We run packing and press lines for other firms, we own the machines, and we pay when one breaks. I want our own four-axis palletizing arm to do the lifting. It takes cartons, mostly around 400 x 300 mm, and pressed parts, and the load has to hang level wherever the arm goes. Payload is 10 kg including the gripper, and it should reach 1.5 m from its turning axis. We'd build about 300 a year. It should be a middle-priced machine: not the cheapest on the market, but no show-piece either.

It stands on floor plates we already have, with M16 threads on a 276 mm square. Our grippers fit the ISO 9409-1-63-4-M6 flange. The base has to turn through at least 280 degrees, at 220 degrees a second, and no other driven joint should be slower than that. It should put a carton back within half a millimetre. Keep it under 190 kg, because our fitters move arms between sites with a small hoist. The halls are dry but full of cardboard dust, so IP40 for the electrics and gears. The gripper needs air and a few signals at the front end, with no hose flapping outside the arm.

Two things come from our repair bills. Controls do fail, so if a main joint runs on at full speed, something must stop it before the machine is wrecked or the cables are torn. And our own people do the repairs on site with ordinary tools, so a worn or bent part should come off without stripping half the arm. Spares that fit in more than one place would help a lot.

## Design

**What has to stay level, and what that costs**

The load must hang level everywhere, yet only four joints are driven: base turn, shoulder, elbow and flange. So the wrist has to be levelled by the mechanism. Toothed belts inside the arms would do it, but they stretch, and changing one means opening the arm. I take two parallelograms in series, with slim rods outside the arm and a bell crank that turns freely at the elbow. A bent rod is then seen at once and comes off by itself.

The rods help the shoulder too. Since the wrist never tilts, the load's 130 mm offset from the wrist pivot loads the rods and not the motors. That moment is 98 N x 0.13 m = 13 Nm.

Reach sets the links. The shoulder sits 200 mm out from the turning axis. With a 620 mm lower arm leaning 70° forward and a level 600 mm forearm, reach is 200 + 583 + 600 + 130 = 1,513 mm. A 550 mm forearm would miss.

The short sides are 238 mm at the shoulder and 205 mm at the wrist, set at angles that keep both parallelograms open. At the shoulder's rear limit the lower one still has a lever of 238 x sin 26.5° = 106 mm. With the forearm 30° up, the upper one has 205 x sin 29° = 99 mm. In work the load puts only 13 Nm / 0.099 m = 130 N into a rod.

**Where the motors go**

The elbow motor could sit at the shoulder and push the forearm through a third rod. That rod would carry the full elbow torque through more bearings that wear. I put the motor on the elbow axis instead. With its reducer it weighs about 8.3 kg, which costs the shoulder 8.3 x 9.81 x 0.583 = 47 Nm at full reach.

Whether the shoulder can afford it isn't shown yet. The payload needs 98 N x 1.183 m = 116 Nm, and with the arm's own weight I estimate 390 Nm. A 2 kW motor through a 105:1 cycloidal reducer is rated at 412 Nm, limited by the reducer. This is the tightest figure in the machine, and it decides the material of the links. The lower arm in iron would be some 18 kg heavier at about a quarter of a metre, which adds 44 Nm and passes the rating. So lower arm, forearm, wrist and crank are aluminium A356. A balance spring would buy margin, but it is one more part to wear, so I leave it out.

The elbow needs an estimated 124 Nm, of which the payload is 98 x 0.6 = 59. A 750 W motor at 81:1 gives 155 Nm rated.

The base uses the same reducer, pinion and motor frame as the shoulder, with a 1.5 kW motor. At 220°/s it runs at 220 / 6 x 105 = 3,850 rpm, against 5,000 allowed. I estimate 60 kg m² at full stretch without the motor's rotor, so 930 Nm peak gives at most 15.5 rad/s², and full speed takes a little over a quarter of a second.

At the flange, a 10 kg carton of 400 x 300 mm has 0.21 kg m². Bringing it to 413°/s in 0.1 s takes 15 Nm, and a 50:1 strain-wave unit is rated at 25.

I choose cycloidal units for the big joints because one arc minute of play at 1.5 m is already 0.44 mm. An ordinary planetary box with three would break the half-millimetre target.

**Getting the cables round the base**

The base motor stands on the turning axis, so no cable can pass up the middle. A hollow reducer with an offset motor would free the centre, but it adds a centre gear and gives up the shared drive. The drum is 333 mm across to suit the floor plate, and it has an 80 mm wide ring of space round its pedestal. The harness rolls there in two opposed loops on a polypropylene liner. One half serves the base and shoulder motors. The other climbs inside the lower arm, loops round the outside of the elbow and enters the forearm, where air and tool signals end at a plate. The tails to the motors also lie outside. Bare contacts lie in the shut connector box or in sealed plugs. The tool socket's back lies inside the open forearm, so it is potted once its cores are on.

**Castings and rods**

At 300 a year a sand pattern pays and a die does not. The base is grey iron and the turret ductile iron, since no motor has to lift them. The turret's single cheek carries the shoulder, and a plinth and three ribs lead its moment into the base reducer's boss. The lower arm is a cored box tapering from 134 to 90 mm wide, with 10 mm walls. It is open over the shoulder for the cables, so a 10 mm cross wall keeps that end square. The forearm has 6 mm walls, and its cable slots also hold the core. Most cast faces that locate something have 3 mm of stock or more for milling.

The rods are 18 mm C45 with right- and left-hand threads. The lower one is drawn screwed in to 552 mm between pins, which tips the flange up by 28°. Commissioning screws it out to 620, where the parallelogram is exact and about 20 mm of full thread is engaged at each end. All four rod ends share one pin and one bearing size. Wrist and crank share their taper bearings and caps.

**When the control fails**

At full speed and stretch the turning arm holds ½ x 60 x 3.84² = 440 J. One small urethane buffer meets it in each direction and cannot take that alone, so both sit on a soft 25 mm steel pin that bends and is then renewed. The motor's rotor and its push come on top of the 440 J, and the pin's bend has to be worked out for the whole. The pin lifts out through a window in the turret's floor. The shoulder's buffers sit on an iron block behind the cheek. The elbow has a urethane sleeve on a hard pin that meets buffers on the lower arm, and a long soft buffer on the crank for upward runs.

That last blow goes through the lower rod. I estimate 5 kN, against 5.7 kN static for its pair of ball bearings. The rod itself would buckle near 28 kN.

**Building and repairing it**

The base reducer is bolted under the turret, both go onto the base, and the carrier is screwed up from below. Then come the base motor, shoulder reducer, stop block, lower arm, shoulder motor, forearm, wrist, crank and rods. The harness goes in last, through the open neck, before the connector box closes it. The three big motors come out with their pinions. Their brakes go with them, so before the shoulder's or elbow's is drawn, the arm must rest on its buffers or hang from the hoist. The base motor needs the stop block off first. The elbow's stop pin is a slide fit, as a pressed one could not be changed on site. An M8 screw from the motor's side holds it. With the forearm hanging 20° below level, the pin and its sleeve come out past the crank. The elbow reducer needs the crank, its stub and the forearm off, the shoulder reducer the whole arm, and the base reducer needs the machine lifted off the floor. A reducer should be a rare job, but this misses the brief and stays open until the buyer answers.

**Check against the brief**

The model doesn't yet have the changes asked for below; all of them must be in before release.

- Payload 10 kg: to be tested. By my estimate the ratings cover it, with only 5 % in hand at the shoulder. That is too little for an estimate, so the shoulder's moment must first be worked out from the model's weights, with the service plate on the wrist.
- Reach 1.5 m: met, 1,513 mm, with the flange about 610 mm above the floor.
- Level load: met by geometry once the lower rod is set; bearing play to be tested.
- Turn 280°: met, 320°. Speed: met, 220°/s at the base and 222, 273 and 413 at the others.
- Half a millimetre: to be tested. One arc minute at the base alone takes 0.44 mm, so the play of all joints has to be added up first.
- Under 190 kg: not shown yet. I estimate 160 to 170 kg; the pieces' weights have to be added up from the model.
- Floor plate and tool flange: met, with 18 mm holes on a 276 mm square, and M6 threads on 63 mm with a 40 mm recess and a 6 mm pin hole.
- IP40: to be tested. The castings are open; they hold jacketed cable and, in the forearm, the potted back of the tool socket.
- Air and signals at the front, no loose hose: missed. They end at a plate 230 mm behind the wrist pivot, so the gripper's own hose and cable run outside from there, and the harness loop at the elbow is outside too. The plate must move onto the wrist, fed through a larger slot in the forearm's tip, which still leaves a loop outside the wrist pivot and a short tail. Will the buyer accept these and the elbow loop?
- Runaway stops: missed for shoulder, flange and downward forearm runs, else to be tested. A full-speed shoulder crash exceeds the base reducer's momentary tilting rating, so reducers, turret and lower arm need inspection afterwards. Softer, longer shoulder buffers must keep the blow within it. They may cost travel at the rear, but no more than 3° forward, where 67° still reaches 200 + 571 + 600 + 130 = 1,501 mm. It is still open whether that leaves them room to stop the lower arm before it meets the crank's rear lever. The forearm's 75° downward limit and the flange's turn have only the controller behind them. A further buffer, clear of the lower arm's swing, must stop the forearm there; its load on the rods has to be worked out. The flange needs a stop too, one that allows its two turns, or a runaway winds up the gripper's hose and cable.
- Cable life: to be tested. The drive loop flexes as if on about 53 mm, where 7.5 x 8.5 = 64 mm is usual. Its motor cables must be no thicker than 7 mm, or of a kind rated for that bend.
- Repair on site: met for rods, motors and stops; missed for the three big reducers. The aluminium seat of the elbow's stop pin has to be tested. Will the buyer accept the reducers?
- Shared spares: met for the large reducer and pinion, the taper bearings and caps, and the rod pins and their bearings.
- Middle price: not costed. The cost at 300 a year has to be worked out before release.

design.py (build123d, millimetres) builds the pieces and their assembly, and ends with product, the parts list, where each made piece names the folder of its shop programs. Its other words: bodies: what moves as one, the first standing still; joins: how the copies of a body hold; joints: a tree, each at 0 in the pose drawn; loops: pins that close a linkage; couples: gears, screws, belts and cables; order: each copy with the way it comes from, and how far; show: about six seconds of the product at work; stands: false if it is held, hung or bolted down; mounted: what a wall, door or bench holds; yearly: how many are made in a year; spec: the ratings, loads, sizes and flows of such a product; drives: what moves each axis; tools: tool points with their payload; harnesses: wires and cables with their ends, holds and runs, cut to length. Part 1 of 4:

FILE: design.py
"""Four-axis palletizing arm, 10 kg at 1.5 m, with two levelling parallelograms.

Base and turret are drawn as they stand: the arm reaches toward -x. Each link is drawn from its own joint,
with x along the link and z along the joint's axis, measured from the arm's middle plane toward the rods.
"""
from collections import namedtuple
from functools import cache
from math import acos, atan2, cos, degrees, dist, pi, radians, sin, sqrt, tan

from build123d import *


# ---------------------------------------------------------------- standards
PITCH = {3: 0.5, 4: 0.7, 5: 0.8, 6: 1, 8: 1.25, 10: 1.5, 12: 1.75}  # ISO 261 coarse
TAP_DRILL = {3: 2.5, 4: 3.3, 5: 4.2, 6: 5, 8: 6.8, 10: 8.5, 12: 10.2}
CLEAR = {3: 3.4, 4: 4.5, 5: 5.5, 6: 6.6, 8: 9, 10: 11, 12: 13.5, 16: 18}  # ISO 273
HEAD = {3: 5.5, 4: 7, 5: 8.5, 6: 10, 8: 13, 10: 16, 12: 18}  # ISO 4762
HEX_KEY = {3: 2.5, 4: 3, 5: 4, 6: 5, 8: 6, 10: 8, 12: 10}
DRAFT, STOCK = 1.2, 3  # sand castings: degrees, and metal left for machining
LEAD, PLAY = 0.5, 0.04  # lead-in chamfer; what a spigot is smaller than its H7 seat
TIGHT, SLIP = 0.02, 0.02  # what a pressed pin's hole is reamed under size; what a sliding shaft is under size
DOWEL_PLAY = 0.03  # what the holes of a piece that slips over two fixed dowels are reamed over size
CORD, GLAND_DEPTH, GLAND_WIDTH = 1.5, 1.2, 2  # static O-rings, squeezed 20 %
WASHER = {8: (8.4, 15, 1.6), 10: (10.5, 18, 1.6), 12: (13, 20, 2)}  # ISO 7092: bore, outside, thickness
GREASE_PLUG, GREASE_WAY, GREASE_PITCH = {6: 5, 8: 8}, {6: 3, 8: 5}, 1  # taper plugs by thread: length, and the way behind

# A set of like holes, entered against the plane's z. kind: tap, drill, ream, sink (flat-bottomed) or seat (bored, with a lead-in).
Holes = namedtuple("Holes", "plane spots kind d depth fine_pitch", defaults=[None])


def polar(r, angle, about=(0, 0)):
    return about[0] + r * cos(radians(angle)), about[1] + r * sin(radians(angle))


def ring(pcd, count, start=0, about=(0, 0)):
    return [polar(pcd / 2, start + 360 * k / count, about) for k in range(count)]


def corners(w, h, about=(0, 0)):
    return [(about[0] + i * w / 2, about[1] + j * h / 2) for i, j in ((1, 1), (-1, 1), (-1, -1), (1, -1))]


def slim(height):
    """What draft takes off a diameter over this height."""
    return 2 * abs(height) * tan(radians(DRAFT))


def facing(way, x=0, y=0, z=0):
    """The plane through x, y, z that looks along way ("+Z", "-Y", ...). Its x is the piece's x, or else y."""
    normal = Vector(*(float(way[0] + "1") * (way[1] == a) for a in "XYZ"))
    return Plane((x, y, z), x_dir=(0, 1, 0) if way[1] == "X" else (1, 0, 0), z_dir=normal)


def link_plane(joint, angle, y=0):
    """A link's plane: x at that angle in the arm's plane, z along +y."""
    return Plane((joint[0], y, joint[1]), x_dir=(cos(radians(angle)), 0, sin(radians(angle))), z_dir=(0, 1, 0))


# ---------------------------------------------------------------- axes
SHOULDER = (-200, 478)  # x, z
ARM_LENGTH, FOREARM_LENGTH, WRIST_REACH, FLANGE_DROP = 620, 600, 130, 78
ARM_ANGLE, FOREARM_ANGLE, WRIST_TILT = 47.5, 149.5, 28
REAR_LEVER, REAR_ANGLE = 238, 21  # short side of the lower parallelogram
FRONT_LEVER, FRONT_ANGLE = 205, 121  # short side of the upper one, with the flange level
ROD_PLANE = 130
LEAN, OPENING = 90 - ARM_ANGLE, 180 + ARM_ANGLE - FOREARM_ANGLE  # as drawn: J2 back from upright, and the angle between the arms
J1_SWING, J2_FORWARD, J3_OPENINGS = 160, 70, (60, 165)  # the controller's limits
OVERRUN, FOREARM_RISE = 1.5, 32  # degrees from a limit to its buffer; the forearm's slope at the crank's buffer

ELBOW = polar(ARM_LENGTH, ARM_ANGLE, SHOULDER)
WRIST = polar(FOREARM_LENGTH, FOREARM_ANGLE, ELBOW)
ANCHOR_PIN = polar(REAR_LEVER, REAR_ANGLE, SHOULDER)
REAR_PIN = polar(REAR_LEVER, REAR_ANGLE - WRIST_TILT, ELBOW)
HORN_PIN = polar(FRONT_LEVER, FRONT_ANGLE - WRIST_TILT, WRIST)

# ---------------------------------------------------------------- bought drives
Motor = namedtuple("Motor", "frame length pilot pilot_length pcd bolt grip shaft shaft_length key key_length end_screw")
MOTOR_130 = Motor(130, 160, 110, 5, 145, 8, 14, 22, 55, 6, 45, 6)
MOTOR_80 = Motor(80, 162, 70, 3, 90, 5, 10, 19, 35, 6, 25, 5)
MOTOR_60 = Motor(60, 100, 50, 3, 70, 4, 8, 14, 30, 5, 20, 4)
KEY_START, KEY_PROUD = 7, 2.5  # DIN 6885 keys, from the motor's face and above its shaft
SHORT_LEAD, GROOVE_LAND = 0.3, 1.5  # under a 3 mm spigot: the bore's lead-in, and the land up to the O-ring's face groove

# Two-stage cycloidal reducers, from the motor's side. Diameter, length and ratings are the size's; pilots and bolt circles
# differ by supplier and are estimates
Reducer = namedtuple("Reducer", "d pilot pilot_length flange case_length length pcd bolt carrier carrier_pcd carrier_bolt "
                                "module pinion_teeth gear_teeth gap motor")
RV40 = Reducer(190, 160, 14, 21, 68, 76, 175, 8, 136, 100, 12, 1.25, 15, 39, 48, MOTOR_130)
RV20 = Reducer(145, 120, 10, 18, 57, 65, 133, 6, 108, 78, 10, 1, 18, 36, 39, MOTOR_80)
CASE_BOLTS, CARRIER_BOLT_ANGLES, CARRIER_SEAT = 16, (60, 90, 120, 240, 270, 300), 4
RING_PINS, GEAR_FACE, BACKLASH = 40, 10, 0.08
RATIO = {rv: 1 + RING_PINS * rv.gear_teeth // rv.pinion_teeth for rv in (RV40, RV20)}
PINION_WALL, PINION_SCREW, PINION_RELIEF, ECCENTRICS = 7, 70, 5, (22, 36)

# Strain-wave unit, size 20, from its mounting face; pilot and output holes are estimates
WAVE_D, WAVE_PILOT, WAVE_PILOT_LENGTH, WAVE_CASE, WAVE_LENGTH, WAVE_PCD, WAVE_RATIO = 90, 68, 5, 27, 32, 84, 50
WAVE_OUTPUT, WAVE_OUTPUT_PCD = 64, 30

TAPER_BORE, TAPER_D, TAPER_WIDTH = 25, 47, 15  # ISO 355 bearing 32005
JOURNAL, CUP_SEAT = TAPER_BORE - SLIP, TAPER_D - 0.04  # the cones slide on; only the crank's cups are pressed in
SHIM = 0.5  # DIN 988, chosen at assembly to preload the wrist's bearings
SEAL_BORE, SEAL_WIDTH, WRIST_SEAL, CRANK_SEAL, SEAL_TIGHT = 32, 7, 42, 52, 0.3  # DIN 3760 lip seals and their press allowance
BALL_BORE, BALL_D, BALL_WIDTH, BALL_SPLIT = 15, 32, 9, 20.4  # ISO 15 bearing 6002-2RS
Buffer = namedtuple("Buffer", "d height thread stud")  # urethane on a steel disc with a stud
J1_BUFFER, CRANK_BUFFER = Buffer(25, 25, 6, 10), Buffer(50, 63, 8, 12)
FRONT_BUFFER, REAR_BUFFER, J3_BUFFER = Buffer(63, 63, 10, 14), Buffer(63, 32, 10, 14), J1_BUFFER
STRIKER, STRIKER_STUD, STRIKER_RELIEF = 8, 13, (7.7, 3.15)  # the plate on the front buffer; DIN 76 thread relief
TRUNK_CLIP, J2_CLIP, WRIST_CLIP, CLIP_BAND, CLIP_WIDTH = 17, 14, 12, 1.5, 12  # DIN 3016 bores
CABLE_WINDOW, GUARD_DEPTH, RUBBER_WALL, RUBBER_LIP, GROMMET_BORE = (84, 44), 11, 2, 3, 12

# ---------------------------------------------------------------- base and connector box
FOOT, FOOT_HEIGHT, ANCHOR_PITCH, PAD_D, PAD_TOP = 336, 22, 276, 38, 26
NOTCH = (62, 18, 7)  # between the feet: width, depth, height
RELIEF_D, RELIEF_HEIGHT = 310, 2
DRUM_D, DRUM_TOP, DRUM_BORE, DRUM_FLOOR = 333, 178, 311, 17
NECK_WIDTH, NECK_END, NECK_WINDOW, NECK_BLEND = 160, 218, (124, 110), 16
BOX_WIDTH, BOX_BOTTOM, BOX_TOP, BOX_FLARE, BOX_END, BOX_WALL, BOX_FRONT, BOX_BLEND = 240, 13, 153, 256, 331, 6, 8, 5
BOX_MIDDLE, BOX_HEIGHT = (BOX_BOTTOM + BOX_TOP) / 2, BOX_TOP - BOX_BOTTOM
PLATE, PANEL_SIZE = 3, (BOX_WIDTH, BOX_HEIGHT + 1, 6)
GASKET, GASKET_SQUEEZED, GASKET_WINDOW = 1.5, 1.25, (BOX_WIDTH - 32, BOX_HEIGHT - 32, 8)
ZERO_BLOCK, ZERO_BLOCK_X, ZERO_BLOCK_SEAT, ZERO_PIN_HEIGHT = (25, 96, 36), 204, 156, 186
ZERO_BLOCK_SCREWS, ZERO_BLOCK_DOWELS, ZERO_BLOCK_GRIP = ring(72, 2, 90), ring(40, 2, 90), 26
J1_MOTOR_FACE = 231
J1_REDUCER = J1_MOTOR_FACE - RV40.gap
PEDESTAL_SEAT = J1_REDUCER - RV40.length
PEDESTAL_D, PEDESTAL_BORE, PEDESTAL_PLATE = 150, 128, 17
J1_STOP, J1_BUFFER_Z, STOP_PIN, STOP_PIN_SEAT, STOP_PIN_LENGTH, STOP_FLATS = (156, 0), 192, 25, 50, 100, (21, 26)
STOP_SHANK, STOP_KNOCK_OUT, LOCK_Z, LOCK_TIP, LOCK_THREAD, LOCK_SCREW = STOP_PIN - 0.1, 12, 115, 8.5, 32, 70
STOP_BOSS, STOP_BOSS_UNDER, STOP_WEB, STOP_ROOM, STOP_BULGE = 60, 95, 24, (30, 60), (48, 78)
J1_GREASE_R, J1_GREASE_Z, J1_INLET_X, HOSE_FITTING = 52, 78, 178, (12, 16, 7)  # fitting: across flats, height, thread
LOOP_R, LOOP_TOP, LOOP_BEND, BASE_CLIP_ANGLE, LOOP_CLIP_ANGLE = 123, 197, 124, 22, 31  # the two rolling loops
LINER, LINER_D, LINER_BORE, LINER_HEIGHT, LINER_GATE, LINER_NOTCH = 2, 280, 186, 185, (30, 138), (34, 68)
SADDLE_R, SADDLE_PITCH, LINER_SLEEVE, LINER_WASHER = 120, 30, (10, 2.5), (15, 1.2)  # the loops' fixed ends; ISO 7093 washer
ENTRY_FRAME, ENTRY_PITCH, ENTRY_WINDOW, ENTRY_BORE = (98, 58, 17), (83, 32), (70, 42), 24
BATTERY, BATTERY_FLANGE = (30, 62, 20), 4  # drawn out through the plate to change its cells
BOX_SCREWS, BOND_SPOTS = corners(140, 100), ring(140, 2, 180)
PLATE_SCREWS = corners(222, 122) + [(0, 61), (0, -61)]
SOCKETS, SOCKET_CUTOUT, SOCKET_PITCH = [(-28, 0), (28, 0)], (35, 86), (32, 103)  # size 16B bulkhead housings
AIR_INLET, EARTH_SPOT, BATTERY_SPOT, BATTERY_PITCH = (-82, 25), (-82, -25), (86, 0), 76

# ---------------------------------------------------------------- turret and rod anchor
RIM_D, RIM_BOTTOM, RIM_TOP, RIM_BORE, FLOOR_UNDER, FLOOR_TOP = 372, 181, 216, 352, 208, 218
TUB_D, TUB_TOP, TUB_WALL = 318, 287, 8
J1_BOSS_D, MOTOR_PAD_D, MOTOR_WEB, GREASE_OUT_R = 198, 180, 26, 71
J1_PAD, J1_PAD_Y, PLINTH_TOP, PLINTH_FAR = (130, 146, 26), -8, 227, 66
RIB, RIB_TOP, RIB_TOE, RIBS = 14, 284, 238, [(-32, -72), (18, -72), (68, -72)]  # each rib: y, and the x of its toe
LIFT_SPOTS, LIFT_BOSS, LIFT_SEAT = [polar(134, -20), polar(134, -122), (-106, 182)], (40, 26), (36, TUB_TOP - 2)
STOP_WINDOW, STOP_WINDOW_HALF = (140, 175), 48  # on the far side, for J1's stop pin: radii, and x
TRACK_Z, TRACK_RADII, TRACK_CUTTER, TRACK_SWEEP = FLOOR_UNDER + 1.5, (151, 161), 20, 169  # milled over J1's stop
HOOD_R, HOOD_NEAR, HOOD_WALL, HOOD_END, HOOD_SEAM, SLANT_FOOT = 114, -80, 9, 108, 127, -160
CHEEK_FAR, CHEEK_REAR, CHEEK_WALL, BEAD_D, BEAD_RUN_OUT = 76, -113, 12, 36, 12
ARM_NEAR = CHEEK_FAR + 2
CARRIER_FACE = ARM_NEAR + CARRIER_SEAT
J2_REDUCER = CARRIER_FACE - RV40.length
J2_MOTOR_FACE = J2_REDUCER - RV40.gap
ZERO_LUG_D, ZERO_PIN, J2_ZERO_R, J2_ZERO_NEAR = 24, 6, 122, 58
# J2's stop block is bolted to a pad on the back of the cheek. Its two seats are given in the frame of the lower arm as drawn.
FRONT_SEAT, REAR_SEAT, SEAT_CUTTER, STOP_LIP = (88, 108, 92), (138, 96, 108), 20, 8
STOP_HEAD = [(83, 75, 3), (101, 75, 3), (101, 91, 6), (172, 91, 3), (172, 101, 3), (127, 142, 6), (83, 142, 3)]  # as cast
STOP_PAD, STOP_PAD_SIZE, STOP_SCREW_PITCH, STOP_DOWEL = (-70, 14, 491), (76, 108), (48, 70), (16, 40)
STOP_FOOT, STOP_RIB, STOP_GUSSET, STOP_PARTING, STOP_END, BUFFER_BAY = 22, (58, 40), (62, 62, 16), 56, 140, (8, 70)
STOP_PAD_NEAR, STOP_PAD_FAR = (STOP_PAD[1] + side * STOP_PAD_SIZE[0] / 2 for side in (-1, 1))
FLOOR_SLOT, FLOOR_SLOT_END, LEDGE = (100, 146), 80, 12  # radii, and x
WALL_CLIPS, WALL_CLIP_R, WALL_LEDGE = {"tub": (TRUNK_CLIP, 38), "J2 first": (J2_CLIP, -44), "J2 last": (J2_CLIP, -78)}, 143, 245
CORNER_CLIP, CLIP_SPACER = (116, 116), 25  # radius, angle
CHEEK_BRACKET = (CHEEK_REAR - CHEEK_WALL / 2 - 1, 318)  # x, z
BRACKET_SHEET, BRACKET_WIDTH, BRACKET_FOOT, BRACKET_HEEL, BRACKET_LEG, BRACKET_PITCH = 2.5, 30, 7, 23, 70, 16
ANCHOR_SEAT, ANCHOR_FOOT, ANCHOR_Y, ANCHOR_POST = 221, (108, 50, 14), 96, (50, 24)
ANCHOR_BOSS_D, ANCHOR_NEAR, ANCHOR_RECESS, RECESS_DEPTH, RECESS_PCD = 54, 72, 42, 12, 30
ANCHOR_SCREWS, ANCHOR_DOWELS, ANCHOR_SEATS, SEAT_RADIUS = corners(88, 30), ring(88, 2), 37, 8

# ---------------------------------------------------------------- lower arm, stub and crank
ARM_PARTING, ARM_WALL, ARM_EDGE = 104, 10, 9
ARM_HALF = (67, 45)  # half widths at shoulder and elbow
ARM_HUB_D, ARM_HUB_FAR = (150, 154), (108, 118)
ARM_BACK = [(0, 106), (92, 169), (488, 169), (562, 114)]  # x, z along the far side
ARM_ROOF, ARM_WINDOW = 100, (400, 118)  # cable way; x and z of its window
ARM_TIE, ARM_CLIP_SPOT, ARM_CLIP_TURN = 170, (482, 110), 30
J2_TAIL = (116, 18, 82)  # stop lug: reach, and thickness at the tip and at the root
J3_LUG, J3_GUSSET = (118, 16), (83, 14)  # reach, and thickness at the tip; the gusset's reach, and its angle at the hub
ARM_ANVIL = 18  # the rear wall, where it meets J2's buffer
ARM_WEB, WEB_WINDOW = 10, (48, 38, 16)  # the cross wall behind that buffer, and its cable way
ROOF_CORNER = 40  # the roof's edge runs into the side walls without a notch
HUB_GRIP, J3_GREASE_R = 16, 40
STUB_D, STUB_FLANGE, STUB_PCD, STUB_PILOT = 124, 10, 110, 40
STUB_NUT, STUB_PITCH, STUB_THREAD, STUB_RELIEF = 20, 1, 10, (18.4, 2.5)  # DIN 76 thread relief
ARM_STUB_SEAT = STUB_D + 4
CRANK_HUB, CRANK_BORE, CRANK_SHOULDER, CRANK_WEB, CRANK_RIM = (134, 180), 41, 5, 16, 24
FINGER, FINGER_END, CRANK_BUFFER_ANGLE, CRANK_BUFFER_Z = (40, 24), 110, 100, 135
CRANK_WAIST = (135, 2)  # the rear lever is cut in to pass the lower arm at the end of J2's overrun: radius, degrees
CRANK_BEARINGS = (CRANK_HUB[0] + SEAL_WIDTH + 1, CRANK_HUB[0] + SEAL_WIDTH + 1 + TAPER_WIDTH + CRANK_SHOULDER)
CRANK_PINS = [polar(REAR_LEVER, 180 - REAR_ANGLE), polar(FRONT_LEVER, 180 - FRONT_ANGLE)]

# ---------------------------------------------------------------- forearm and wrist
CUP_D, CUP_BORE, CUP_NEAR, CUP_FAR, CUP_WEB = 175, 148, -61, 75, 18
J3_REDUCER = CARRIER_FACE - RV20.length
J3_MOTOR_FACE = J3_REDUCER - RV20.gap
FOREARM_TOP = [(-20, 99), (310, 73), (FOREARM_LENGTH, 33)]
FOREARM_BOTTOM = [(FOREARM_LENGTH, -33), (400, -29), (40, -53)]
FOREARM_HEEL = (-66, 45)
FOREARM_HALF, FOREARM_WALL, FOREARM_ROOM = (43, 37), 6, (96, 552)
TIP_D, TIP_HALF = 70, 41
ROOT_SLOT, ROOT_SLOT_D, ROOT_SLOT_WAIST = [(128, 42), (187, 35)], 34, 27
TIP_SLOT, TIP_SLOT_D, TIP_SLOT_WAIST = [(485, 19), (531, 13)], 20, 13
FAR_SLOT, FAR_SLOT_TURN = (178, 41), -22
SLOT_SCREWS = [(197, 13), (147, 18), (202, 55), (152, 60), (470, 7), (508, 2), (474, 34), (512, 29)]
KEEL, KEEL_WIDTH, CUP_BLEND = [(45, -71), (290, -47), (560, -30)], 14, 10
TIP_BOSS, TIP_BOSS_D, TIP_BOSS_END = (563, -21), 14, -40
TOP_BOSS_X, TOP_BOSS_TOP, J3_ZERO_R, J3_ZERO_LUG, J3_GREASE_Z = 447, 63, 96, (38, 64), 5
FOREARM_PADS, FOREARM_CLIP_SPOT, FOREARM_CLIP_TURN = 47, (112, 71), -37
J3_STOP_R, J3_STOP_ANGLE, ELBOW_PIN, ELBOW_PIN_LENGTH, BUFFER_D, BUFFER_HEIGHT = 102, 45, 20, 116, 44, 70
ELBOW_SCREW_SEAT = -27  # z; the screw from the motor's side draws the pin onto the floor of its bore
J3_STOP, FOREARM_TIE = polar(J3_STOP_R, J3_STOP_ANGLE), (445, 16)
SERVICE_SPOT, SERVICE_PLATE, SERVICE_WINDOW, SERVICE_PITCH, SERVICE_PORTS = (370, 14), (84, 44), (56, 24), (72, 32), 28
HEAD_D, WRIST_TOP, WRIST_UNDER, WRIST_HALF, J4_PAD = 152, 13, -32, 65, 64
EAR_D, EAR_INNER, EAR_OUTER, FORK_DEPTH = 72, 43, 70, 46
EAR_BORE, EAR_SHOULDER = 38, 44.5  # what the seal is pressed against
FORK_STEP, FORK_TAPER = [(8, -28), (8, -34), (62, -39, 40), (116, -28)], (52, 38)  # the fork is deeper than the head, and narrows into it
COLLAR_D, COLLAR_HEIGHT, COLLAR_BLEND = 97, 8, 8  # the head flows into the reducer's case
HORN_BOSS_D, HORN_RECESS = 60, 46
HORN_SIDES, HORN_FOOT, HORN_NEAR, HORN_STEP = (50, 64), (30, 186), 47, 92
SIDE_BOSSES, SIDE_BOSS_D, SIDE_BOSS_END = [(60, -11), (103, -9)], 16, 74
WRIST_CLIP_SPOT = (70, -52)  # x, z
CAP_HEIGHT, CAP_SPIGOT, CAP_PCD, CAP_ROOM, CAP_GRIP = 14, 2, 62, (40, 11), 10
FLANGE_D, TOOL_RECESS, TOOL_PCD = 80 - SLIP, (40, 6), 63  # ISO 9409-1-63-4-M6: rim 80 h8, recess 40 H7, pin 6 H7
FLANGE_BORE, FLANGE_SEAT, FLANGE_GRIP = 18, 2, 3

# ---------------------------------------------------------------- tie rods
ROD_D, ROD_PITCH, ROD_THREAD, ROD_END = 18, 2.5, 68, 62  # ROD_END: from the pin to the rod's end when level
EYE_D, EYE_WIDTH, EYE_NECK, EYE_COLLAR, EYE_COLLAR_START, EYE_LENGTH, EYE_THREAD = 49, 24, 25, 31, 56, 84, 60
JAM_NUT = (27, 9)  # across flats, height
PIN_SEAT_LENGTH, PIN_COLLAR, PIN_SPACER = 14, 20, 7
PIN_HEAD_D, PIN_NECK, PIN_HEAD, PIN_SOCKET = BALL_D - 1, 2, 5, (8, 6)  # socket: across flats, depth
PIN_REACH = BALL_WIDTH + PIN_SPACER
CLIP_GROOVE, CLIP_GROOVE_WIDTH = 33.7, 1.3  # DIN 472 circlip 32 x 1.2
BOSS_FACE, CRANK_FACE, CRANK_BOSS = ROD_PLANE - PIN_REACH, ROD_PLANE + PIN_REACH, (40, 23)
CRANK_PARTING = CRANK_FACE + CRANK_BOSS[1] / 2


# ---------------------------------------------------------------- holes of the machined pieces
def case_bolts(rv):
    return ring(rv.pcd, CASE_BOLTS, 180 / CASE_BOLTS)


def carrier_bolts(rv):
    return [polar(rv.carrier_pcd / 2, a) for a in CARRIER_BOLT_ANGLES]


def bolt_seals(rv, seat):
    """A step round each carrier screw, for the O-ring that keeps the grease out of its hole."""
    return Holes(seat, carrier_bolts(rv), "sink", rv.carrier_bolt + 2 + 2 * GLAND_WIDTH, GLAND_DEPTH)


def grease_port(name, plane, spots, reach, d=8):
    """A blind thread for a taper plug, and a narrower way behind it through which the plug cannot pass."""
    return {f"{name} way": Holes(plane, spots, "drill", GREASE_WAY[d], reach),
            name: Holes(plane, spots, "tap", d, GREASE_PLUG[d] + 2, GREASE_PITCH)}


def buffer_seat(b, frame, spot, normal):
    return Holes(Plane(frame * Plane(spot, z_dir=normal).location), [(0, 0)], "tap", b.thread, b.stud + 3)


def clip_height(bore):
    """From a cable clip's seat to the middle of its loop."""
    return bore / 2 + CLIP_BAND


def clip_reach(bore):
    """From a cable clip's screw to the middle of its loop."""
    return clip_height(bore) + 6


def arm_half(x):
    return ARM_HALF[0] + (ARM_HALF[1] - ARM_HALF[0]) * x / ARM_LENGTH


def pin_holes(plane, spots, through):
    return {"pin screw": Holes(plane, spots, "drill", CLEAR[8], through + 1),
            "pin seat": Holes(plane, spots, "seat", BALL_BORE, PIN_SEAT_LENGTH + 1)}


REAR_LIMIT = link_plane(SHOULDER, ARM_ANGLE)
LOOP_LEDGE = LOOP_TOP - clip_height(TRUNK_CLIP)
SADDLE_SCREWS = [[polar(SADDLE_R + out * SADDLE_PITCH / 2, s * BASE_CLIP_ANGLE) for out in (-1, 1)] for s in (1, -1)]
LINER_SCREWS = [(-LINER_BORE / 2 - LINER_SLEEVE[0], 0), *SADDLE_SCREWS[0], *SADDLE_SCREWS[1]]
STOP_FACE, STOP_SCREWS, STOP_DOWELS = facing("+X", *STOP_PAD), corners(*STOP_SCREW_PITCH), ring(STOP_SCREW_PITCH[1], 2, 90)
LOCK_MOUTH = facing("+Y", J1_STOP[0], NECK_WIDTH / 2 + 2, LOCK_Z)  # the screw that holds the stop pin, from outside
J1_GREASE_PORT = facing("+X", PEDESTAL_D / 2 + 1, 0, J1_GREASE_Z)  # a hose joins it to the inlet in the neck's far wall
J1_INLET = facing("+Y", J1_INLET_X, NECK_WIDTH / 2 + 1, J1_GREASE_Z)
J3_GREASE_PORT = facing("+X", ARM_LENGTH + ARM_HUB_D[1] / 2, 0, ARM_PARTING)
BASE_HOLES = {
    "anchors": Holes(facing("-Z"), corners(ANCHOR_PITCH, ANCHOR_PITCH), "drill", CLEAR[16], PAD_TOP + STOCK + 1),
    "floor dowels": Holes(facing("-Z"), [(-100, -152), (100, 152)], "ream", 8, 10),
    "tooling": Holes(facing("-Z", z=NOTCH[2]), ring(240, 6, 30), "drill", 8, DRUM_FLOOR - NOTCH[2] + 1),
    "carrier seats": Holes(facing("-Z", z=PEDESTAL_SEAT - PEDESTAL_PLATE - 2), carrier_bolts(RV40), "sink", 20, 2),
    "carrier": Holes(facing("+Z", z=PEDESTAL_SEAT), carrier_bolts(RV40), "drill", CLEAR[12], PEDESTAL_PLATE + 3),
    "carrier seals": bolt_seals(RV40, facing("+Z", z=PEDESTAL_SEAT)),
    "grease riser": Holes(facing("+Z", z=PEDESTAL_SEAT), [(J1_GREASE_R, 0)], "drill", 5.8, PEDESTAL_SEAT - J1_GREASE_Z),
    **grease_port("grease", J1_GREASE_PORT, [(0, 0)], PEDESTAL_D / 2 - J1_GREASE_R + 2),
    "inlet": Holes(J1_INLET, [(0, 0)], "tap", 8, (NECK_WIDTH - NECK_WINDOW[0]) / 2 + 3, GREASE_PITCH),
    "stop": Holes(facing("+Z", z=BOX_TOP), [J1_STOP], "seat", STOP_PIN, STOP_PIN_SEAT),
    "knock-out": Holes(facing("+Z", z=BOX_TOP), [J1_STOP], "drill", STOP_KNOCK_OUT, BOX_TOP - STOP_BOSS_UNDER + 1),
    "lock head": Holes(LOCK_MOUTH, [(0, 0)], "drill", HEAD[8] + 2, 8),
    "lock way": Holes(LOCK_MOUTH, [(0, 0)], "drill", CLEAR[8], LOCK_MOUTH.origin.Y - LOCK_THREAD),
    "lock": Holes(facing("+Y", J1_STOP[0], LOCK_THREAD, LOCK_Z), [(0, 0)], "tap", 8, LOCK_THREAD - LOCK_TIP),
    "liner": Holes(facing("+Z", z=DRUM_FLOOR), LINER_SCREWS, "tap", 5, DRUM_FLOOR),
    "box": Holes(facing("+X", NECK_END, 0, BOX_MIDDLE), BOX_SCREWS + BOND_SPOTS, "tap", 6, 14),
    "block": Holes(facing("+Z", ZERO_BLOCK_X, 0, ZERO_BLOCK_SEAT), ZERO_BLOCK_SCREWS, "tap", 6, 11),
    "block dowels": Holes(facing("+Z", ZERO_BLOCK_X, 0, ZERO_BLOCK_SEAT), ZERO_BLOCK_DOWELS, "ream", 6, 8),
}
BLOCK_HOLES = {
    "screws": Holes(facing("+Z", z=ZERO_BLOCK[2]), ZERO_BLOCK_SCREWS, "drill", CLEAR[6], ZERO_BLOCK[2] + 0.5),
    "heads": Holes(facing("+Z", z=ZERO_BLOCK[2]), ZERO_BLOCK_SCREWS, "sink", 11, ZERO_BLOCK[2] - ZERO_BLOCK_GRIP),
    "dowels": Holes(facing("-Z"), ZERO_BLOCK_DOWELS, "ream", 6 + DOWEL_PLAY, 10),
    "pin": Holes(facing("+X", ZERO_BLOCK[0] / 2, 0, ZERO_PIN_HEIGHT - ZERO_BLOCK_SEAT), [(0, 0)], "ream", ZERO_PIN,
                 ZERO_BLOCK[0] + 1),
}
BOX_HOLES = {
    "base": Holes(facing("-X", NECK_END, 0, BOX_MIDDLE), BASE_HOLES["box"].spots, "drill", CLEAR[6], BOX_FRONT + 1),
    "entry": Holes(facing("-X", NECK_END, 0, BOX_MIDDLE), corners(*ENTRY_PITCH), "tap", 5, BOX_FRONT + 2),
    "plate": Holes(facing("+X", BOX_END, 0, BOX_MIDDLE), PLATE_SCREWS, "tap", 4, 10),
}
TURRET_HOLES = {
    "J1 case": Holes(facing("-Z", z=J1_REDUCER - RV40.pilot_length), case_bolts(RV40), "tap", 8, 16),
    "J1 motor": Holes(facing("+Z", z=J1_MOTOR_FACE), ring(MOTOR_130.pcd, 4, 45), "tap", 8, 18),
    **grease_port("J1 grease", facing("+Z", z=J1_MOTOR_FACE), [(0, -GREASE_OUT_R)], MOTOR_WEB + 1),
    "J2 case": Holes(facing("+Y", SHOULDER[0], J2_REDUCER + RV40.pilot_length, SHOULDER[1]), case_bolts(RV40), "tap", 8, 16),
    "J2 motor": Holes(facing("-Y", SHOULDER[0], J2_MOTOR_FACE, SHOULDER[1]), ring(MOTOR_130.pcd, 4, 45), "tap", 8, 18),
    **grease_port("J2 grease", facing("-Y", SHOULDER[0], J2_MOTOR_FACE, SHOULDER[1]), [(0, GREASE_OUT_R)], MOTOR_WEB + 1),
    "stop block": Holes(STOP_FACE, STOP_SCREWS, "tap", 12, 21),
    "stop dowels": Holes(STOP_FACE, STOP_DOWELS, "drill", STOP_DOWEL[0] - TIGHT, STOP_DOWEL[1] - STOP_FOOT),  # reamed to the cone
    "J2 zero": Holes(facing("+Y", SHOULDER[0], CHEEK_FAR, SHOULDER[1] + J2_ZERO_R), [(0, 0)], "drill", ZERO_PIN,
                     CHEEK_FAR - J2_ZERO_NEAR + 1),
    "J1 zero": Holes(facing("+X", RIM_D / 2, 0, ZERO_PIN_HEIGHT), [(0, 0)], "drill", ZERO_PIN, (RIM_D - RIM_BORE) / 2 + 1),
    "anchor": Holes(facing("+Z", ANCHOR_PIN[0], ANCHOR_Y, ANCHOR_SEAT), ANCHOR_SCREWS, "tap", 8, 16),
    "dowels": Holes(facing("+Z", ANCHOR_PIN[0], ANCHOR_Y, ANCHOR_SEAT), ANCHOR_DOWELS, "ream", 6 - TIGHT, 8),
    "loop clips": Holes(facing("+Z", z=LOOP_LEDGE), [polar(LOOP_R - clip_reach(TRUNK_CLIP), s * LOOP_CLIP_ANGLE) for s in (1, -1)],
                        "tap", 5, LEDGE),
    "wall clips": Holes(facing("+Z", z=WALL_LEDGE), [polar(WALL_CLIP_R, a) for _, a in WALL_CLIPS.values()], "tap", 5, 10),
    "cheek bracket": Holes(facing("+Y", CHEEK_BRACKET[0], CHEEK_FAR - 1, CHEEK_BRACKET[1]),
                           [(0, s * BRACKET_PITCH / 2) for s in (1, -1)], "tap", 5, 10),
    "corner clip": Holes(facing("+Z", z=FLOOR_TOP), [polar(*CORNER_CLIP)], "tap", 5, 12),
    "tooling": Holes(facing("+Z", z=FLOOR_TOP), [polar(CORNER_CLIP[0], CORNER_CLIP[1] + 180)], "drill", 6, 11),
    # Three DIN 580 M12 eyebolts lift the robot in its transport pose; they come out for work
    "eyebolt seats": Holes(facing("+Z", z=LIFT_SEAT[1] + STOCK), LIFT_SPOTS, "sink", LIFT_SEAT[0], STOCK),
    "eyebolts": Holes(facing("+Z", z=LIFT_SEAT[1]), LIFT_SPOTS, "tap", 12, LIFT_BOSS[1] + 3),
}
STOP_HOLES = {
    "screws": Holes(facing("-X", *STOP_PAD), STOP_SCREWS, "drill", CLEAR[12], STOP_FOOT + STOCK + 2),
    "dowels": Holes(facing("-X", *STOP_PAD), STOP_DOWELS, "ream", STOP_DOWEL[0] + DOWEL_PLAY, STOP_FOOT + STOCK + 2),
    "heads": Holes(STOP_FACE.offset(STOP_FOOT + STOCK + 1), STOP_SCREWS, "sink", 21, STOCK + 1),
    "front buffer": buffer_seat(FRONT_BUFFER, REAR_LIMIT.location, FRONT_SEAT, (-1, 0, 0)),
    "rear buffer": buffer_seat(REAR_BUFFER, REAR_LIMIT.location, REAR_SEAT, (0, -1, 0)),
}
ANCHOR_HOLES = {
    "foot": Holes(facing("-Z", ANCHOR_PIN[0], ANCHOR_Y, ANCHOR_SEAT), ANCHOR_SCREWS, "drill", CLEAR[8], ANCHOR_FOOT[2] + 3),
    "dowels": Holes(facing("-Z", ANCHOR_PIN[0], ANCHOR_Y, ANCHOR_SEAT), ANCHOR_DOWELS, "ream", 6 + DOWEL_PLAY, ANCHOR_FOOT[2] + 3),
    **pin_holes(facing("+Y", ANCHOR_PIN[0], BOSS_FACE, ANCHOR_PIN[1]), [(0, 0)], BOSS_FACE - ANCHOR_NEAR),
    "recess": Holes(facing("-Y", ANCHOR_PIN[0], ANCHOR_NEAR + RECESS_DEPTH, ANCHOR_PIN[1]), ring(RECESS_PCD, 4, 45), "tap", 4, 8),
}
ARM_CLIP_FACE = arm_half(ARM_CLIP_SPOT[0]) + 2
# Each J3 lug carries a buffer that lies along the path of the elbow's sleeve, square to the lug's drafted face.
LUG_FRAMES = {name: (Pos(ARM_LENGTH, 0) * Rot(0, 0, J3_STOP_ANGLE + opening + side * OVERRUN - 180), side)
              for name, side, opening in zip(("folded buffer", "stretched buffer"), (-1, 1), J3_OPENINGS)}
LUG_FACE, LUG_BUFFER_Z = BUFFER_D / 2 + J3_BUFFER.height, ARM_PARTING - J3_BUFFER.d / 2
ARM_HOLES = {
    "J2 carrier": Holes(facing("-Z", z=CARRIER_FACE), carrier_bolts(RV40), "drill", CLEAR[12], HUB_GRIP + 1),
    "J3 carrier": Holes(facing("-Z", ARM_LENGTH, 0, CARRIER_FACE), carrier_bolts(RV20), "drill", CLEAR[10], HUB_GRIP + 1),
    "J2 seals": bolt_seals(RV40, facing("-Z", z=CARRIER_FACE)),
    "J3 seals": bolt_seals(RV20, facing("-Z", ARM_LENGTH, 0, CARRIER_FACE)),
    "J2 heads": Holes(facing("+Z", z=CARRIER_FACE + HUB_GRIP + 32), carrier_bolts(RV40), "sink", 21, 32),
    "J3 heads": Holes(facing("+Z", ARM_LENGTH, 0, ARM_HUB_FAR[1]), carrier_bolts(RV20), "sink", 19,
                      ARM_HUB_FAR[1] - CARRIER_FACE - HUB_GRIP),
    **grease_port("J2 grease", facing("+Z", z=ARM_HUB_FAR[0]), [(0, 0)], ARM_HUB_FAR[0] - CARRIER_FACE + 1),
    "grease riser": Holes(facing("-Z", ARM_LENGTH, 0, CARRIER_FACE), [(J3_GREASE_R, 0)], "drill", TAP_DRILL[8],
                          ARM_PARTING - CARRIER_FACE + 1),
    **grease_port("J3 grease", J3_GREASE_PORT, [(0, 0)], ARM_HUB_D[1] / 2 - J3_GREASE_R - 1),
    "zero": Holes(facing("-Z", z=ARM_NEAR), [(J2_ZERO_R, 0), (ARM_LENGTH - J3_ZERO_R, 0)], "drill", ZERO_PIN, 12),
    "tooling": Holes(facing("+Z", z=ARM_BACK[1][1]), [(J2_ZERO_R, 0), (ARM_LENGTH - J3_ZERO_R, 0)], "drill", ZERO_PIN, 48),
    "stub": Holes(facing("+Z", ARM_LENGTH, 0, ARM_HUB_FAR[1]), ring(STUB_PCD, 6, 30), "tap", 6, 12),
    "tie": Holes(facing("+Z", ARM_TIE, 0, ARM_BACK[1][1]), ring(TRUNK_CLIP + 6, 2, 90), "drill", 6, ARM_WALL + 2),
    "upper clip": Holes(facing("+Y", ARM_CLIP_SPOT[0], ARM_CLIP_FACE, ARM_CLIP_SPOT[1]), [(0, 0)], "tap", 5, ARM_WALL + 5),
    "front": Holes(facing("-Y", 520, -arm_half(520), 100), [(0, 0)], "tap", 5, ARM_WALL + 3),
    **{name: buffer_seat(J3_BUFFER, frame, (J3_STOP_R, side * (LUG_FACE + slim(ARM_PARTING - LUG_BUFFER_Z) / 2), LUG_BUFFER_Z),
                         (0, -side, -tan(radians(DRAFT)))) for name, (frame, side) in LUG_FRAMES.items()},
}
FOREARM_HOLES = {
    "case": Holes(facing("+Z", z=J3_REDUCER + RV20.pilot_length), case_bolts(RV20), "tap", 6, 14),
    "motor": Holes(facing("-Z", z=J3_MOTOR_FACE), ring(MOTOR_80.pcd, 4, 45), "tap", 5, 11),
    **grease_port("grease", facing("-Y", 0, -CUP_D / 2 - 3, J3_GREASE_Z), [(0, 0)], 36),
    "zero": Holes(facing("+Z", z=J3_ZERO_LUG[1]), [(0, -J3_ZERO_R)], "drill", ZERO_PIN, J3_ZERO_LUG[1] - J3_ZERO_LUG[0] + 1),
    "stop": Holes(facing("+Z", z=CUP_FAR), [J3_STOP], "seat", ELBOW_PIN + SLIP, ELBOW_PIN_LENGTH - BUFFER_HEIGHT),
    "stop head": Holes(facing("-Z", *J3_STOP, -FOREARM_HALF[0] - 2), [(0, 0)], "sink", WASHER[8][1] + 1,
                       FOREARM_HALF[0] + 2 + ELBOW_SCREW_SEAT),
    "stop screw": Holes(facing("-Z", *J3_STOP, ELBOW_SCREW_SEAT), [(0, 0)], "drill", CLEAR[8],
                        CUP_FAR + BUFFER_HEIGHT - ELBOW_PIN_LENGTH - ELBOW_SCREW_SEAT + 1),
    "clip": Holes(facing("+Z", z=FOREARM_PADS), [FOREARM_CLIP_SPOT], "tap", 5, 14),
    "service": Holes(facing("+Z", *SERVICE_SPOT, FOREARM_PADS), corners(*SERVICE_PITCH), "tap", 4, 16),
    "slot": Holes(facing("-Z", z=-FOREARM_HALF[0]), [(x, -y) for x, y in SLOT_SCREWS], "tap", 4, 13),
    "tip boss": Holes(facing("-Z", *TIP_BOSS, TIP_BOSS_END), [(0, 0)], "tap", 5, 10),
    "tie": Holes(facing("+Z", z=FOREARM_HALF[0]), ring(16, 2, 90, FOREARM_TIE), "drill", 6, 14),
    "tooling": Holes(facing("+Z", z=FOREARM_HALF[0]), [TIP_SLOT[1]], "drill", 6, 14),
    "shaft": Holes(facing("+Y", FOREARM_LENGTH, TIP_D / 2), [(0, 0)], "tap", 8, TIP_D / 2 - 8),
}
WRIST_HOLES = {
    "motor": Holes(facing("+Y", WRIST_REACH, WRIST_TOP), ring(MOTOR_60.pcd, 4, 45), "tap", 4, 10),
    "reducer": Holes(facing("-Y", WRIST_REACH, WRIST_UNDER), ring(WAVE_PCD, 12, 15), "tap", 3, 9),
    "clip": Holes(facing("+Y", WRIST_CLIP_SPOT[0], WRIST_TOP - 1, WRIST_CLIP_SPOT[1]), [(0, 0)], "tap", 5, 10),
    "far cap": Holes(facing("+Z", z=EAR_OUTER), ring(CAP_PCD, 4, 45), "tap", 3, 8),
    "near cap": Holes(facing("-Z", z=-EAR_OUTER), ring(CAP_PCD, 4, 45), "tap", 3, 8),
    "tooling": Holes(facing("+Z", z=HORN_SIDES[1]), [(80, 55), (125, 55)], "drill", CLEAR[8], HORN_SIDES[1] - HORN_SIDES[0] + 1),
    "bosses": Holes(facing("-Z", z=-SIDE_BOSS_END), [(x, -y) for x, y in SIDE_BOSSES], "tap", 5, 10),
    **grease_port("grease", facing("-Y", 0, -EAR_D / 2), ring(2 * (EAR_SHOULDER + SEAL_WIDTH + 2), 2, 90), 14, 6),
    "recess": Holes(facing("-Z", *CRANK_PINS[1], HORN_NEAR + RECESS_DEPTH), ring(RECESS_PCD, 4, 45), "tap", 4, 8),
    **pin_holes(facing("+Z", z=BOSS_FACE), [CRANK_PINS[1]], BOSS_FACE - HORN_NEAR),
}
# The crank's buffer lies along the path of the elbow's sleeve, square to the finger's drafted face.
FINGER_FRAME = Rot(0, 0, CRANK_BUFFER_ANGLE)
FINGER_FACE = polar(J3_STOP_R, FOREARM_RISE + J3_STOP_ANGLE - CRANK_BUFFER_ANGLE)[1] + BUFFER_D / 2 + CRANK_BUFFER.height
CRANK_HOLES = {
    "buffer": buffer_seat(CRANK_BUFFER, FINGER_FRAME, (J3_STOP_R, FINGER_FACE + slim(CRANK_PARTING - CRANK_BUFFER_Z) / 2, CRANK_BUFFER_Z),
                          (0, -1, -tan(radians(DRAFT)))),
    "tooling": Holes(facing("+Z", z=CRANK_PARTING + CRANK_WEB / 2),
                     [polar(0.6 * REAR_LEVER, 174 - REAR_ANGLE), polar(0.6 * FRONT_LEVER, 180 - FRONT_ANGLE),
                      tuple((a + b) / 2 for a, b in zip(*CRANK_PINS))], "drill", 6, CRANK_WEB + 1),
    "cap": Holes(facing("+Z", z=CRANK_HUB[1]), ring(CAP_PCD, 4, 45), "tap", 3, 8),
    **pin_holes(facing("-Z", z=CRANK_FACE), [(x, -y) for x, y in CRANK_PINS], CRANK_BOSS[1] + STOCK),
}
STUB_HOLES = {"arm": Holes(facing("+Z", z=STUB_FLANGE), ring(STUB_PCD, 6, 30), "drill", CLEAR[6], STUB_FLANGE + 1)}
CAP_HOLES = {
    "screws": Holes(facing("+Z", z=CAP_HEIGHT), ring(CAP_PCD, 4, 45), "drill", CLEAR[3], CAP_HEIGHT + 0.5),
    "heads": Holes(facing("+Z", z=CAP_HEIGHT), ring(CAP_PCD, 4, 45), "sink", 6, CAP_HEIGHT - CAP_GRIP),
}
FLANGE_HEIGHT = FLANGE_DROP + WRIST_UNDER - WAVE_LENGTH
FLANGE_HOLES = {
    "screws": Holes(facing("+Z", z=FLANGE_HEIGHT), ring(WAVE_OUTPUT_PCD, 6, 30), "drill", CLEAR[5], FLANGE_HEIGHT + 1),
    "heads": Holes(facing("+Z", z=FLANGE_HEIGHT), ring(WAVE_OUTPUT_PCD, 6, 30), "sink", 9.5, FLANGE_HEIGHT - FLANGE_GRIP),
    # The standard's four threads lie 45 and 135 degrees from the pin; three more lie between them
    "tool": Holes(facing("+Z", z=FLANGE_HEIGHT), ring(TOOL_PCD, 8)[1:], "tap", 6, 9),
    "dowel": Holes(facing("+Z", z=FLANGE_HEIGHT), ring(TOOL_PCD, 1), "ream", 6, 7),
}
STOP_PIN_THREAD = Holes(facing("+Y", 0, STOP_FLATS[0] / 2, J1_BUFFER_Z - BOX_TOP + STOP_PIN_SEAT), [(0, 0)], "tap", J1_BUFFER.thread,
                        STOP_FLATS[0] + 2)
STOP_PIN_DIMPLE = Holes(facing("+Y", 0, STOP_PIN / 2, LOCK_Z - BOX_TOP + STOP_PIN_SEAT), [(0, 0)], "sink", CLEAR[8], STOP_PIN / 2 - LOCK_TIP)
ELBOW_PIN_THREAD = Holes(facing("-Z"), [(0, 0)], "tap", 8, 15)


# ---------------------------------------------------------------- features that several pieces use
def turned(profile, plane=Plane.XY, mode=Mode.ADD):
    """Revolves a profile of (diameter, z) or (diameter, z, fillet) about the plane's z."""
    with BuildSketch(Plane(plane.origin, x_dir=plane.x_dir, z_dir=-plane.y_dir)) as half:
        outline([(p[0] / 2, *p[1:]) for p in profile])
    return revolve(half.sketch, Axis(plane.origin, plane.z_dir), mode=mode)


def outline(points, mode=Mode.ADD):
    """A polygon of (x, y) or (x, y, fillet) in the open sketch."""
    if sum(a[0] * b[1] - a[1] * b[0] for a, b in zip(points, points[1:] + points[:1])) < 0:
        points = points[::-1]
    with BuildSketch() as shape:
        Polygon(*[p[:2] for p in points], align=None)
        for x, y, radius in (p for p in points if len(p) == 3):
            fillet(shape.vertices().sort_by_distance((x, y, 0))[0], radius)
    add(shape.sketch, mode=mode)


def link(a, b, width):
    """A round-ended slot from a to b in the open sketch."""
    SlotCenterPoint(((a[0] + b[0]) / 2, (a[1] + b[1]) / 2), b, width)


def disc(d, z0, z1, plane=Plane.XY, mode=Mode.ADD):
    return turned([(0, z0), (d, z0), (d, z1), (0, z1)], plane, mode)


def boss(d, z0, parting, z1, plane=Plane.XY, edge=2, mode=Mode.ADD):
    """A cast round, d across at the parting, with draft and a rounded edge toward each end that stands off it."""
    low, high = ([(d - slim(z - parting), z, edge)] if z != parting else [] for z in (z0, z1))
    return turned([(0, z0), *low, (d, parting), *high, (0, z1)], plane, mode)


def drafted(sketch, *amounts, mode=Mode.ADD):
    """Draws a sketch out from the parting, narrowing by the draft."""
    for amount in amounts:
        for face in sketch.faces():
            way = face.normal_at() * (1 if amount > 0 else -1)
            with BuildPart() as prism:
                extrude(face, abs(amount), dir=way)
                draft([f for f in prism.faces() if abs(f.normal_at().dot(way)) < 0.5], Plane(face.center(), z_dir=way), DRAFT)
            add(prism.part, mode=mode)


def pitch_of(holes):
    return holes.fine_pitch or PITCH[holes.d]


def drill_size(holes):
    """Diameter and full depth of the drill that comes before a tap or reamer."""
    if holes.kind == "tap":
        return holes.d - holes.fine_pitch if holes.fine_pitch else TAP_DRILL[holes.d], holes.depth + 2.5 * pitch_of(holes)
    if holes.kind == "ream":
        return round(holes.d - (0.5 if holes.d > 13 else 0.2), 1), holes.depth + 1
    return holes.d, holes.depth


def drill(*sets):
    for holes in sets:
        d, depth = drill_size(holes)
        profile = [(0, 0), (holes.d, 0), (holes.d, -holes.depth)]
        if holes.kind == "seat":
            profile[1:2] = [(d + 2 * LEAD, 0), (d, -LEAD)]
        if d != holes.d:
            profile += [(d, -holes.depth), (d, -depth)]
        profile.append((0, -depth - (0 if holes.kind in ("sink", "seat") else 0.3 * d)))
        with BuildPart() as cutter:
            turned(profile)
        add([holes.plane.location * Pos(*spot) * cutter.part for spot in holes.spots], mode=Mode.SUBTRACT)


def mouth(d, z, way):
    """Profile points of a bore's chamfered mouth at z; the bore runs toward way (1 or -1)."""
    return [(d + 2 * LEAD, z), (d, z + way * LEAD)]


def gland(d, z, way):
    """The same with a step for an O-ring."""
    return [(d + 2 * GLAND_WIDTH, z), (d + 2 * GLAND_WIDTH, z + way * GLAND_DEPTH), *mouth(d, z + way * GLAND_DEPTH, way)]

def gear_room(rv, web, far):
    """Profile of the cored room between a motor and its reducer; z runs from the reducer's input face."""
    face, seat = -rv.gap, rv.pilot_length + STOCK
    motor, pilot, case = (d - 2 * STOCK for d in (rv.motor.pilot, rv.pilot, rv.d + 2))
    return [(0, face - STOCK), (motor, face - STOCK), (motor, face + web), (pilot, face + web, 4), (pilot, seat), (case, seat, 3),
            (case, far), (0, far)]


def seal_bore(m):
    """The O-ring under a motor: round a long spigot, or clear of a short one."""
    return m.pilot if m is MOTOR_130 else round(m.pilot + 2 * GROOVE_LAND)


def motor_pilot(m, face, depth):
    """The bore that centres a motor, along the face's z. A short spigot keeps its whole length, as its O-ring lies in a face groove."""
    bore = seal_bore(m)
    if bore == m.pilot:
        way_in = gland(bore, 0, 1)
    else:
        way_in = [(m.pilot + 2 * SHORT_LEAD, 0), (m.pilot, SHORT_LEAD)]
        turned([(bore, 0), *gland(bore, 0, 1)[:2], (bore, GLAND_DEPTH)], face, Mode.SUBTRACT)
    turned([(0, 0), *way_in, (m.pilot, depth), (0, depth)], face, Mode.SUBTRACT)


def drive_seats(rv, web, plane):
    """Bores the pilots of a motor and its reducer, each with the seat of its O-ring."""
    seat = rv.pilot_length
    motor_pilot(rv.motor, plane.offset(-rv.gap), web + 1)
    turned([(0, seat), *gland(rv.pilot, seat, -1), (rv.pilot, -1), (0, -1)], plane, Mode.SUBTRACT)


def skim(plane, w, h=None, mode=Mode.SUBTRACT):
    """Mills the stock off a face: round, or w by h."""
    with BuildSketch(plane) as area:
        Rectangle(w, h) if h else Circle(w / 2)
    extrude(area.sketch, STOCK + 1, mode=mode)


def gear_outline(module, teeth, plane, turn=0):
    """Involute teeth, 20 degrees, the first one on the plane's x."""
    pitch_r = module * teeth / 2
    base_r, root_r, tip_r = pitch_r * cos(radians(20)), pitch_r - 1.25 * module, pitch_r + module

    def half(r):
        rolled = [tan(a) - a for a in (radians(20), acos(min(base_r / r, 1)))]
        return degrees((pi * module / 2 - BACKLASH) / (2 * pitch_r) + rolled[0] - rolled[1])

    flank = (max(base_r, root_r), pitch_r, tip_r)
    with BuildSketch(plane) as wheel:
        with BuildLine():
            for k in range(teeth):
                a = turn + 360 * k / teeth
                for side in (1, -1):
                    ThreePointArc(*[polar(r, a + side * half(r)) for r in flank])
                    if base_r > root_r:
                        Line(*[polar(r, a + side * half(r)) for r in (root_r, base_r)])
                ThreePointArc(*[polar(tip_r, a + side * half(tip_r)) for side in (-1, 0, 1)])
                ThreePointArc(*[polar(root_r, a + b) for b in (half(root_r), 180 / teeth, 360 / teeth - half(root_r))])
        make_face()
    return wheel.sketch


# ---------------------------------------------------------------- base
@cache
def base_skin():
    with BuildPart() as base:
        with BuildSketch(Plane.XY.offset(FOOT_HEIGHT)) as foot:
            RectangleRounded(FOOT, FOOT, 3)
        drafted(foot.sketch, -FOOT_HEIGHT - STOCK)
        boss(DRUM_D, FOOT_HEIGHT, FOOT_HEIGHT, DRUM_TOP + STOCK, edge=1)
        with BuildSketch(Plane.XY.offset(FOOT_HEIGHT)) as neck:
            Rectangle(NECK_END + STOCK + 2, NECK_WIDTH + 4, align=(Align.MIN, Align.CENTER))
        drafted(neck.sketch, BOX_TOP - FOOT_HEIGHT, BOX_BOTTOM - FOOT_HEIGHT)
        with BuildSketch(Plane.XY.offset(FOOT_HEIGHT)) as blends:
            Circle(DRUM_D / 2 - 0.3)
            Rectangle(NECK_END, NECK_WIDTH + 3.4, align=(Align.MIN, Align.CENTER))
            fillet([v for v in blends.vertices() if 0 < v.X < DRUM_D / 2], NECK_BLEND)
        drafted(blends.sketch, BOX_TOP - FOOT_HEIGHT)
        with BuildSketch(facing("+Z", *J1_STOP, BOX_TOP)) as bulge:  # the wall steps out round the stop pin
            RectangleRounded(*STOP_BULGE, 18)
        drafted(bulge.sketch, DRUM_TOP + STOCK - BOX_TOP)
        with BuildSketch(facing("+Z", ZERO_BLOCK_X, 0, BOX_TOP)) as block:
            RectangleRounded(*ZERO_BLOCK[:2], 3)
        drafted(block.sketch, ZERO_BLOCK_SEAT + STOCK - BOX_TOP)
        for spot in BASE_HOLES["anchors"].spots:
            boss(PAD_D, FOOT_HEIGHT, FOOT_HEIGHT, PAD_TOP + STOCK, facing("+Z", *spot))
        with BuildSketch(Plane.XY.offset(-STOCK)) as relief:
            Circle(RELIEF_D / 2)
        drafted(relief.sketch, RELIEF_HEIGHT + STOCK, mode=Mode.SUBTRACT)
        with BuildSketch(Plane.XY.offset(-STOCK)) as notches:
            with PolarLocations(FOOT / 2, 4):
                Rectangle(2 * NOTCH[1], NOTCH[0])
            with Locations(*BASE_HOLES["tooling"].spots):
                Circle(8)
        drafted(notches.sketch, NOTCH[2] + STOCK, mode=Mode.SUBTRACT)
    return base.part


@cache
def base_rooms():
    """The ring in which the harness rolls, with the neck; and the hollow under the pedestal."""
    top, seat = DRUM_TOP + STOCK, PEDESTAL_SEAT + CARRIER_SEAT + STOCK
    with BuildPart() as ring_room:
        turned([(0, seat), (PEDESTAL_D, seat, 2), (PEDESTAL_D + 4, DRUM_FLOOR, 14), (DRUM_BORE + 4, DRUM_FLOOR, 16),
                (DRUM_BORE, top), (0, top)])
        with BuildSketch(facing("+X", PEDESTAL_D / 2 + 20, 0, BOX_MIDDLE)):
            RectangleRounded(*NECK_WINDOW, 14)
        extrude(amount=NECK_END - PEDESTAL_D / 2)
        with BuildSketch(facing("+Z", *J1_STOP, BOX_TOP)) as bridge:  # the stop pin's boss, on a web across the neck
            Circle(STOP_BOSS / 2)
            Rectangle(STOP_WEB, NECK_WIDTH)
            fillet([v for v in bridge.vertices() if 1 < abs(v.Y) < STOP_BOSS / 2], 12)
        extrude(amount=STOP_BOSS_UNDER - BOX_TOP, mode=Mode.SUBTRACT)
        with BuildSketch(facing("+Z", *J1_STOP, BOX_TOP)):  # room for the pin to bend
            RectangleRounded(*STOP_ROOM, 10)
        extrude(amount=top - BOX_TOP)
    under = PEDESTAL_SEAT - PEDESTAL_PLATE - 2
    with BuildPart() as hollow:
        turned([(0, RELIEF_HEIGHT), (PEDESTAL_BORE + 6, RELIEF_HEIGHT), (PEDESTAL_BORE, under, 3), (0, under)])
        with BuildSketch(Plane.XY.offset(under)):  # metal round the grease way
            link((J1_GREASE_R, 0), (PEDESTAL_D / 2, 0), 18)
        extrude(amount=J1_GREASE_Z - 9 - under, mode=Mode.SUBTRACT)
    return ring_room.part, hollow.part


def carrier_seat(rv, plane):
    """The recess that centres a reducer's carrier; the plane is its floor."""
    turned([(0, CARRIER_SEAT), *mouth(rv.carrier, CARRIER_SEAT, -1), (rv.carrier, 0), (0, 0)], plane, Mode.SUBTRACT)


def make_base():
    with BuildPart() as base:
        add(base_skin())
        add(base_rooms(), mode=Mode.SUBTRACT)
        skim(facing("-Z"), FOOT + 2, FOOT + 2)
        skim(facing("+Z", z=DRUM_TOP), RIM_D)
        skim(BASE_HOLES["block"].plane, ZERO_BLOCK[0] + 2, ZERO_BLOCK[1] + 2)
        skim(facing("+Z", z=PEDESTAL_SEAT + CARRIER_SEAT), PEDESTAL_D + 4)
        for spot in BASE_HOLES["anchors"].spots:
            skim(facing("+Z", *spot, PAD_TOP), PAD_D + 2)
        with Locations((NECK_END, 0, 0)):
            Box(10, BOX_WIDTH, 2 * BOX_TOP + 2, align=(Align.MIN, Align.CENTER, Align.CENTER), mode=Mode.SUBTRACT)
        carrier_seat(RV40, facing("+Z", z=PEDESTAL_SEAT))
        drill(*BASE_HOLES.values())
    return base.part


def make_zero_block():
    """Guides the pin that finds J1's zero in the turret's rim."""
    with BuildPart() as block:
        Box(*ZERO_BLOCK, align=(Align.CENTER, Align.CENTER, Align.MIN))
        drill(*BLOCK_HOLES.values())
    return block.part


def make_stop_pin():
    """Carries J1's two buffers. Left soft, it bends and takes up a crash at full speed, and is then renewed: with J1 at -90 degrees
    and the lock screw out, it lifts with its buffers through the window on the turret's far side."""
    across, length = STOP_FLATS
    with BuildPart() as pin:
        turned(bar(STOP_SHANK, 0, STOP_PIN_LENGTH, 1))
        with BuildSketch(Plane.XY.offset(STOP_PIN_LENGTH)):
            with GridLocations(0, across + STOP_PIN, 1, 2):
                Rectangle(STOP_PIN, STOP_PIN)
        extrude(amount=-length, mode=Mode.SUBTRACT)
        drill(STOP_PIN_THREAD, STOP_PIN_DIMPLE)
    return pin.part


def make_liner_floor():
    """The loops glide on it. It floats on steel sleeves, so no screw presses on it. Its notch passes the stop pin's boss."""
    with BuildPart() as floor:
        with BuildSketch():
            Circle(LINER_D / 2)
            round_holes([(0, 0)], LINER_BORE)
            round_holes(LINER_SCREWS, LINER_SLEEVE[0] + 1)
            with PolarLocations(SADDLE_R + SADDLE_PITCH / 2, 2, -BASE_CLIP_ANGLE, 2 * BASE_CLIP_ANGLE, endpoint=True):
                Rectangle(SADDLE_PITCH, LINER_SLEEVE[0] + 1, align=(Align.MIN, Align.CENTER), mode=Mode.SUBTRACT)
            with Locations((LINER_D / 2, 0)):
                RectangleRounded(*LINER_NOTCH, 6, mode=Mode.SUBTRACT)
        extrude(amount=LINER)
    return floor.part


def make_liner_wall():
    """Keeps the loops off the casting and out of the stop. The harness comes in by its gate."""
    half_angle, height = LINER_GATE
    with BuildPart() as wall:
        with BuildSketch():
            Circle(LINER_D / 2)
            round_holes([(0, 0)], LINER_D - 2 * LINER)
        extrude(amount=LINER_HEIGHT)
        with BuildSketch():
            outline([(0, 0), polar(LINER_D, -half_angle), polar(LINER_D, half_angle)])
        extrude(amount=height, mode=Mode.SUBTRACT)
    return wall.part


def box_body(inset, front, back, radius):
    """The box's flared form, less inset all round."""
    stations = [(front, NECK_WIDTH + 2 * (front - NECK_END) - inset), (BOX_FLARE + inset / 2, BOX_WIDTH - slim(back - BOX_FLARE)),
                (back, BOX_WIDTH)]
    with BuildPart() as body:
        for x, width in stations:
            with BuildSketch(facing("+X", x, 0, BOX_MIDDLE)):
                RectangleRounded(width - 2 * inset, BOX_HEIGHT + 2 - 2 * inset - slim(back - x), radius)
        loft(ruled=True)
    return body.part


@cache
def box_room():
    back, floor = BOX_END + STOCK, NECK_END + BOX_FRONT
    with BuildPart() as room:
        add(box_body(BOX_WALL, floor, back, 4))
        for y, z in PLATE_SCREWS:
            turned([(0, floor), (20, floor), (14, back), (0, back)], facing("+X", 0, y, BOX_MIDDLE + z), Mode.SUBTRACT)
    return room.part
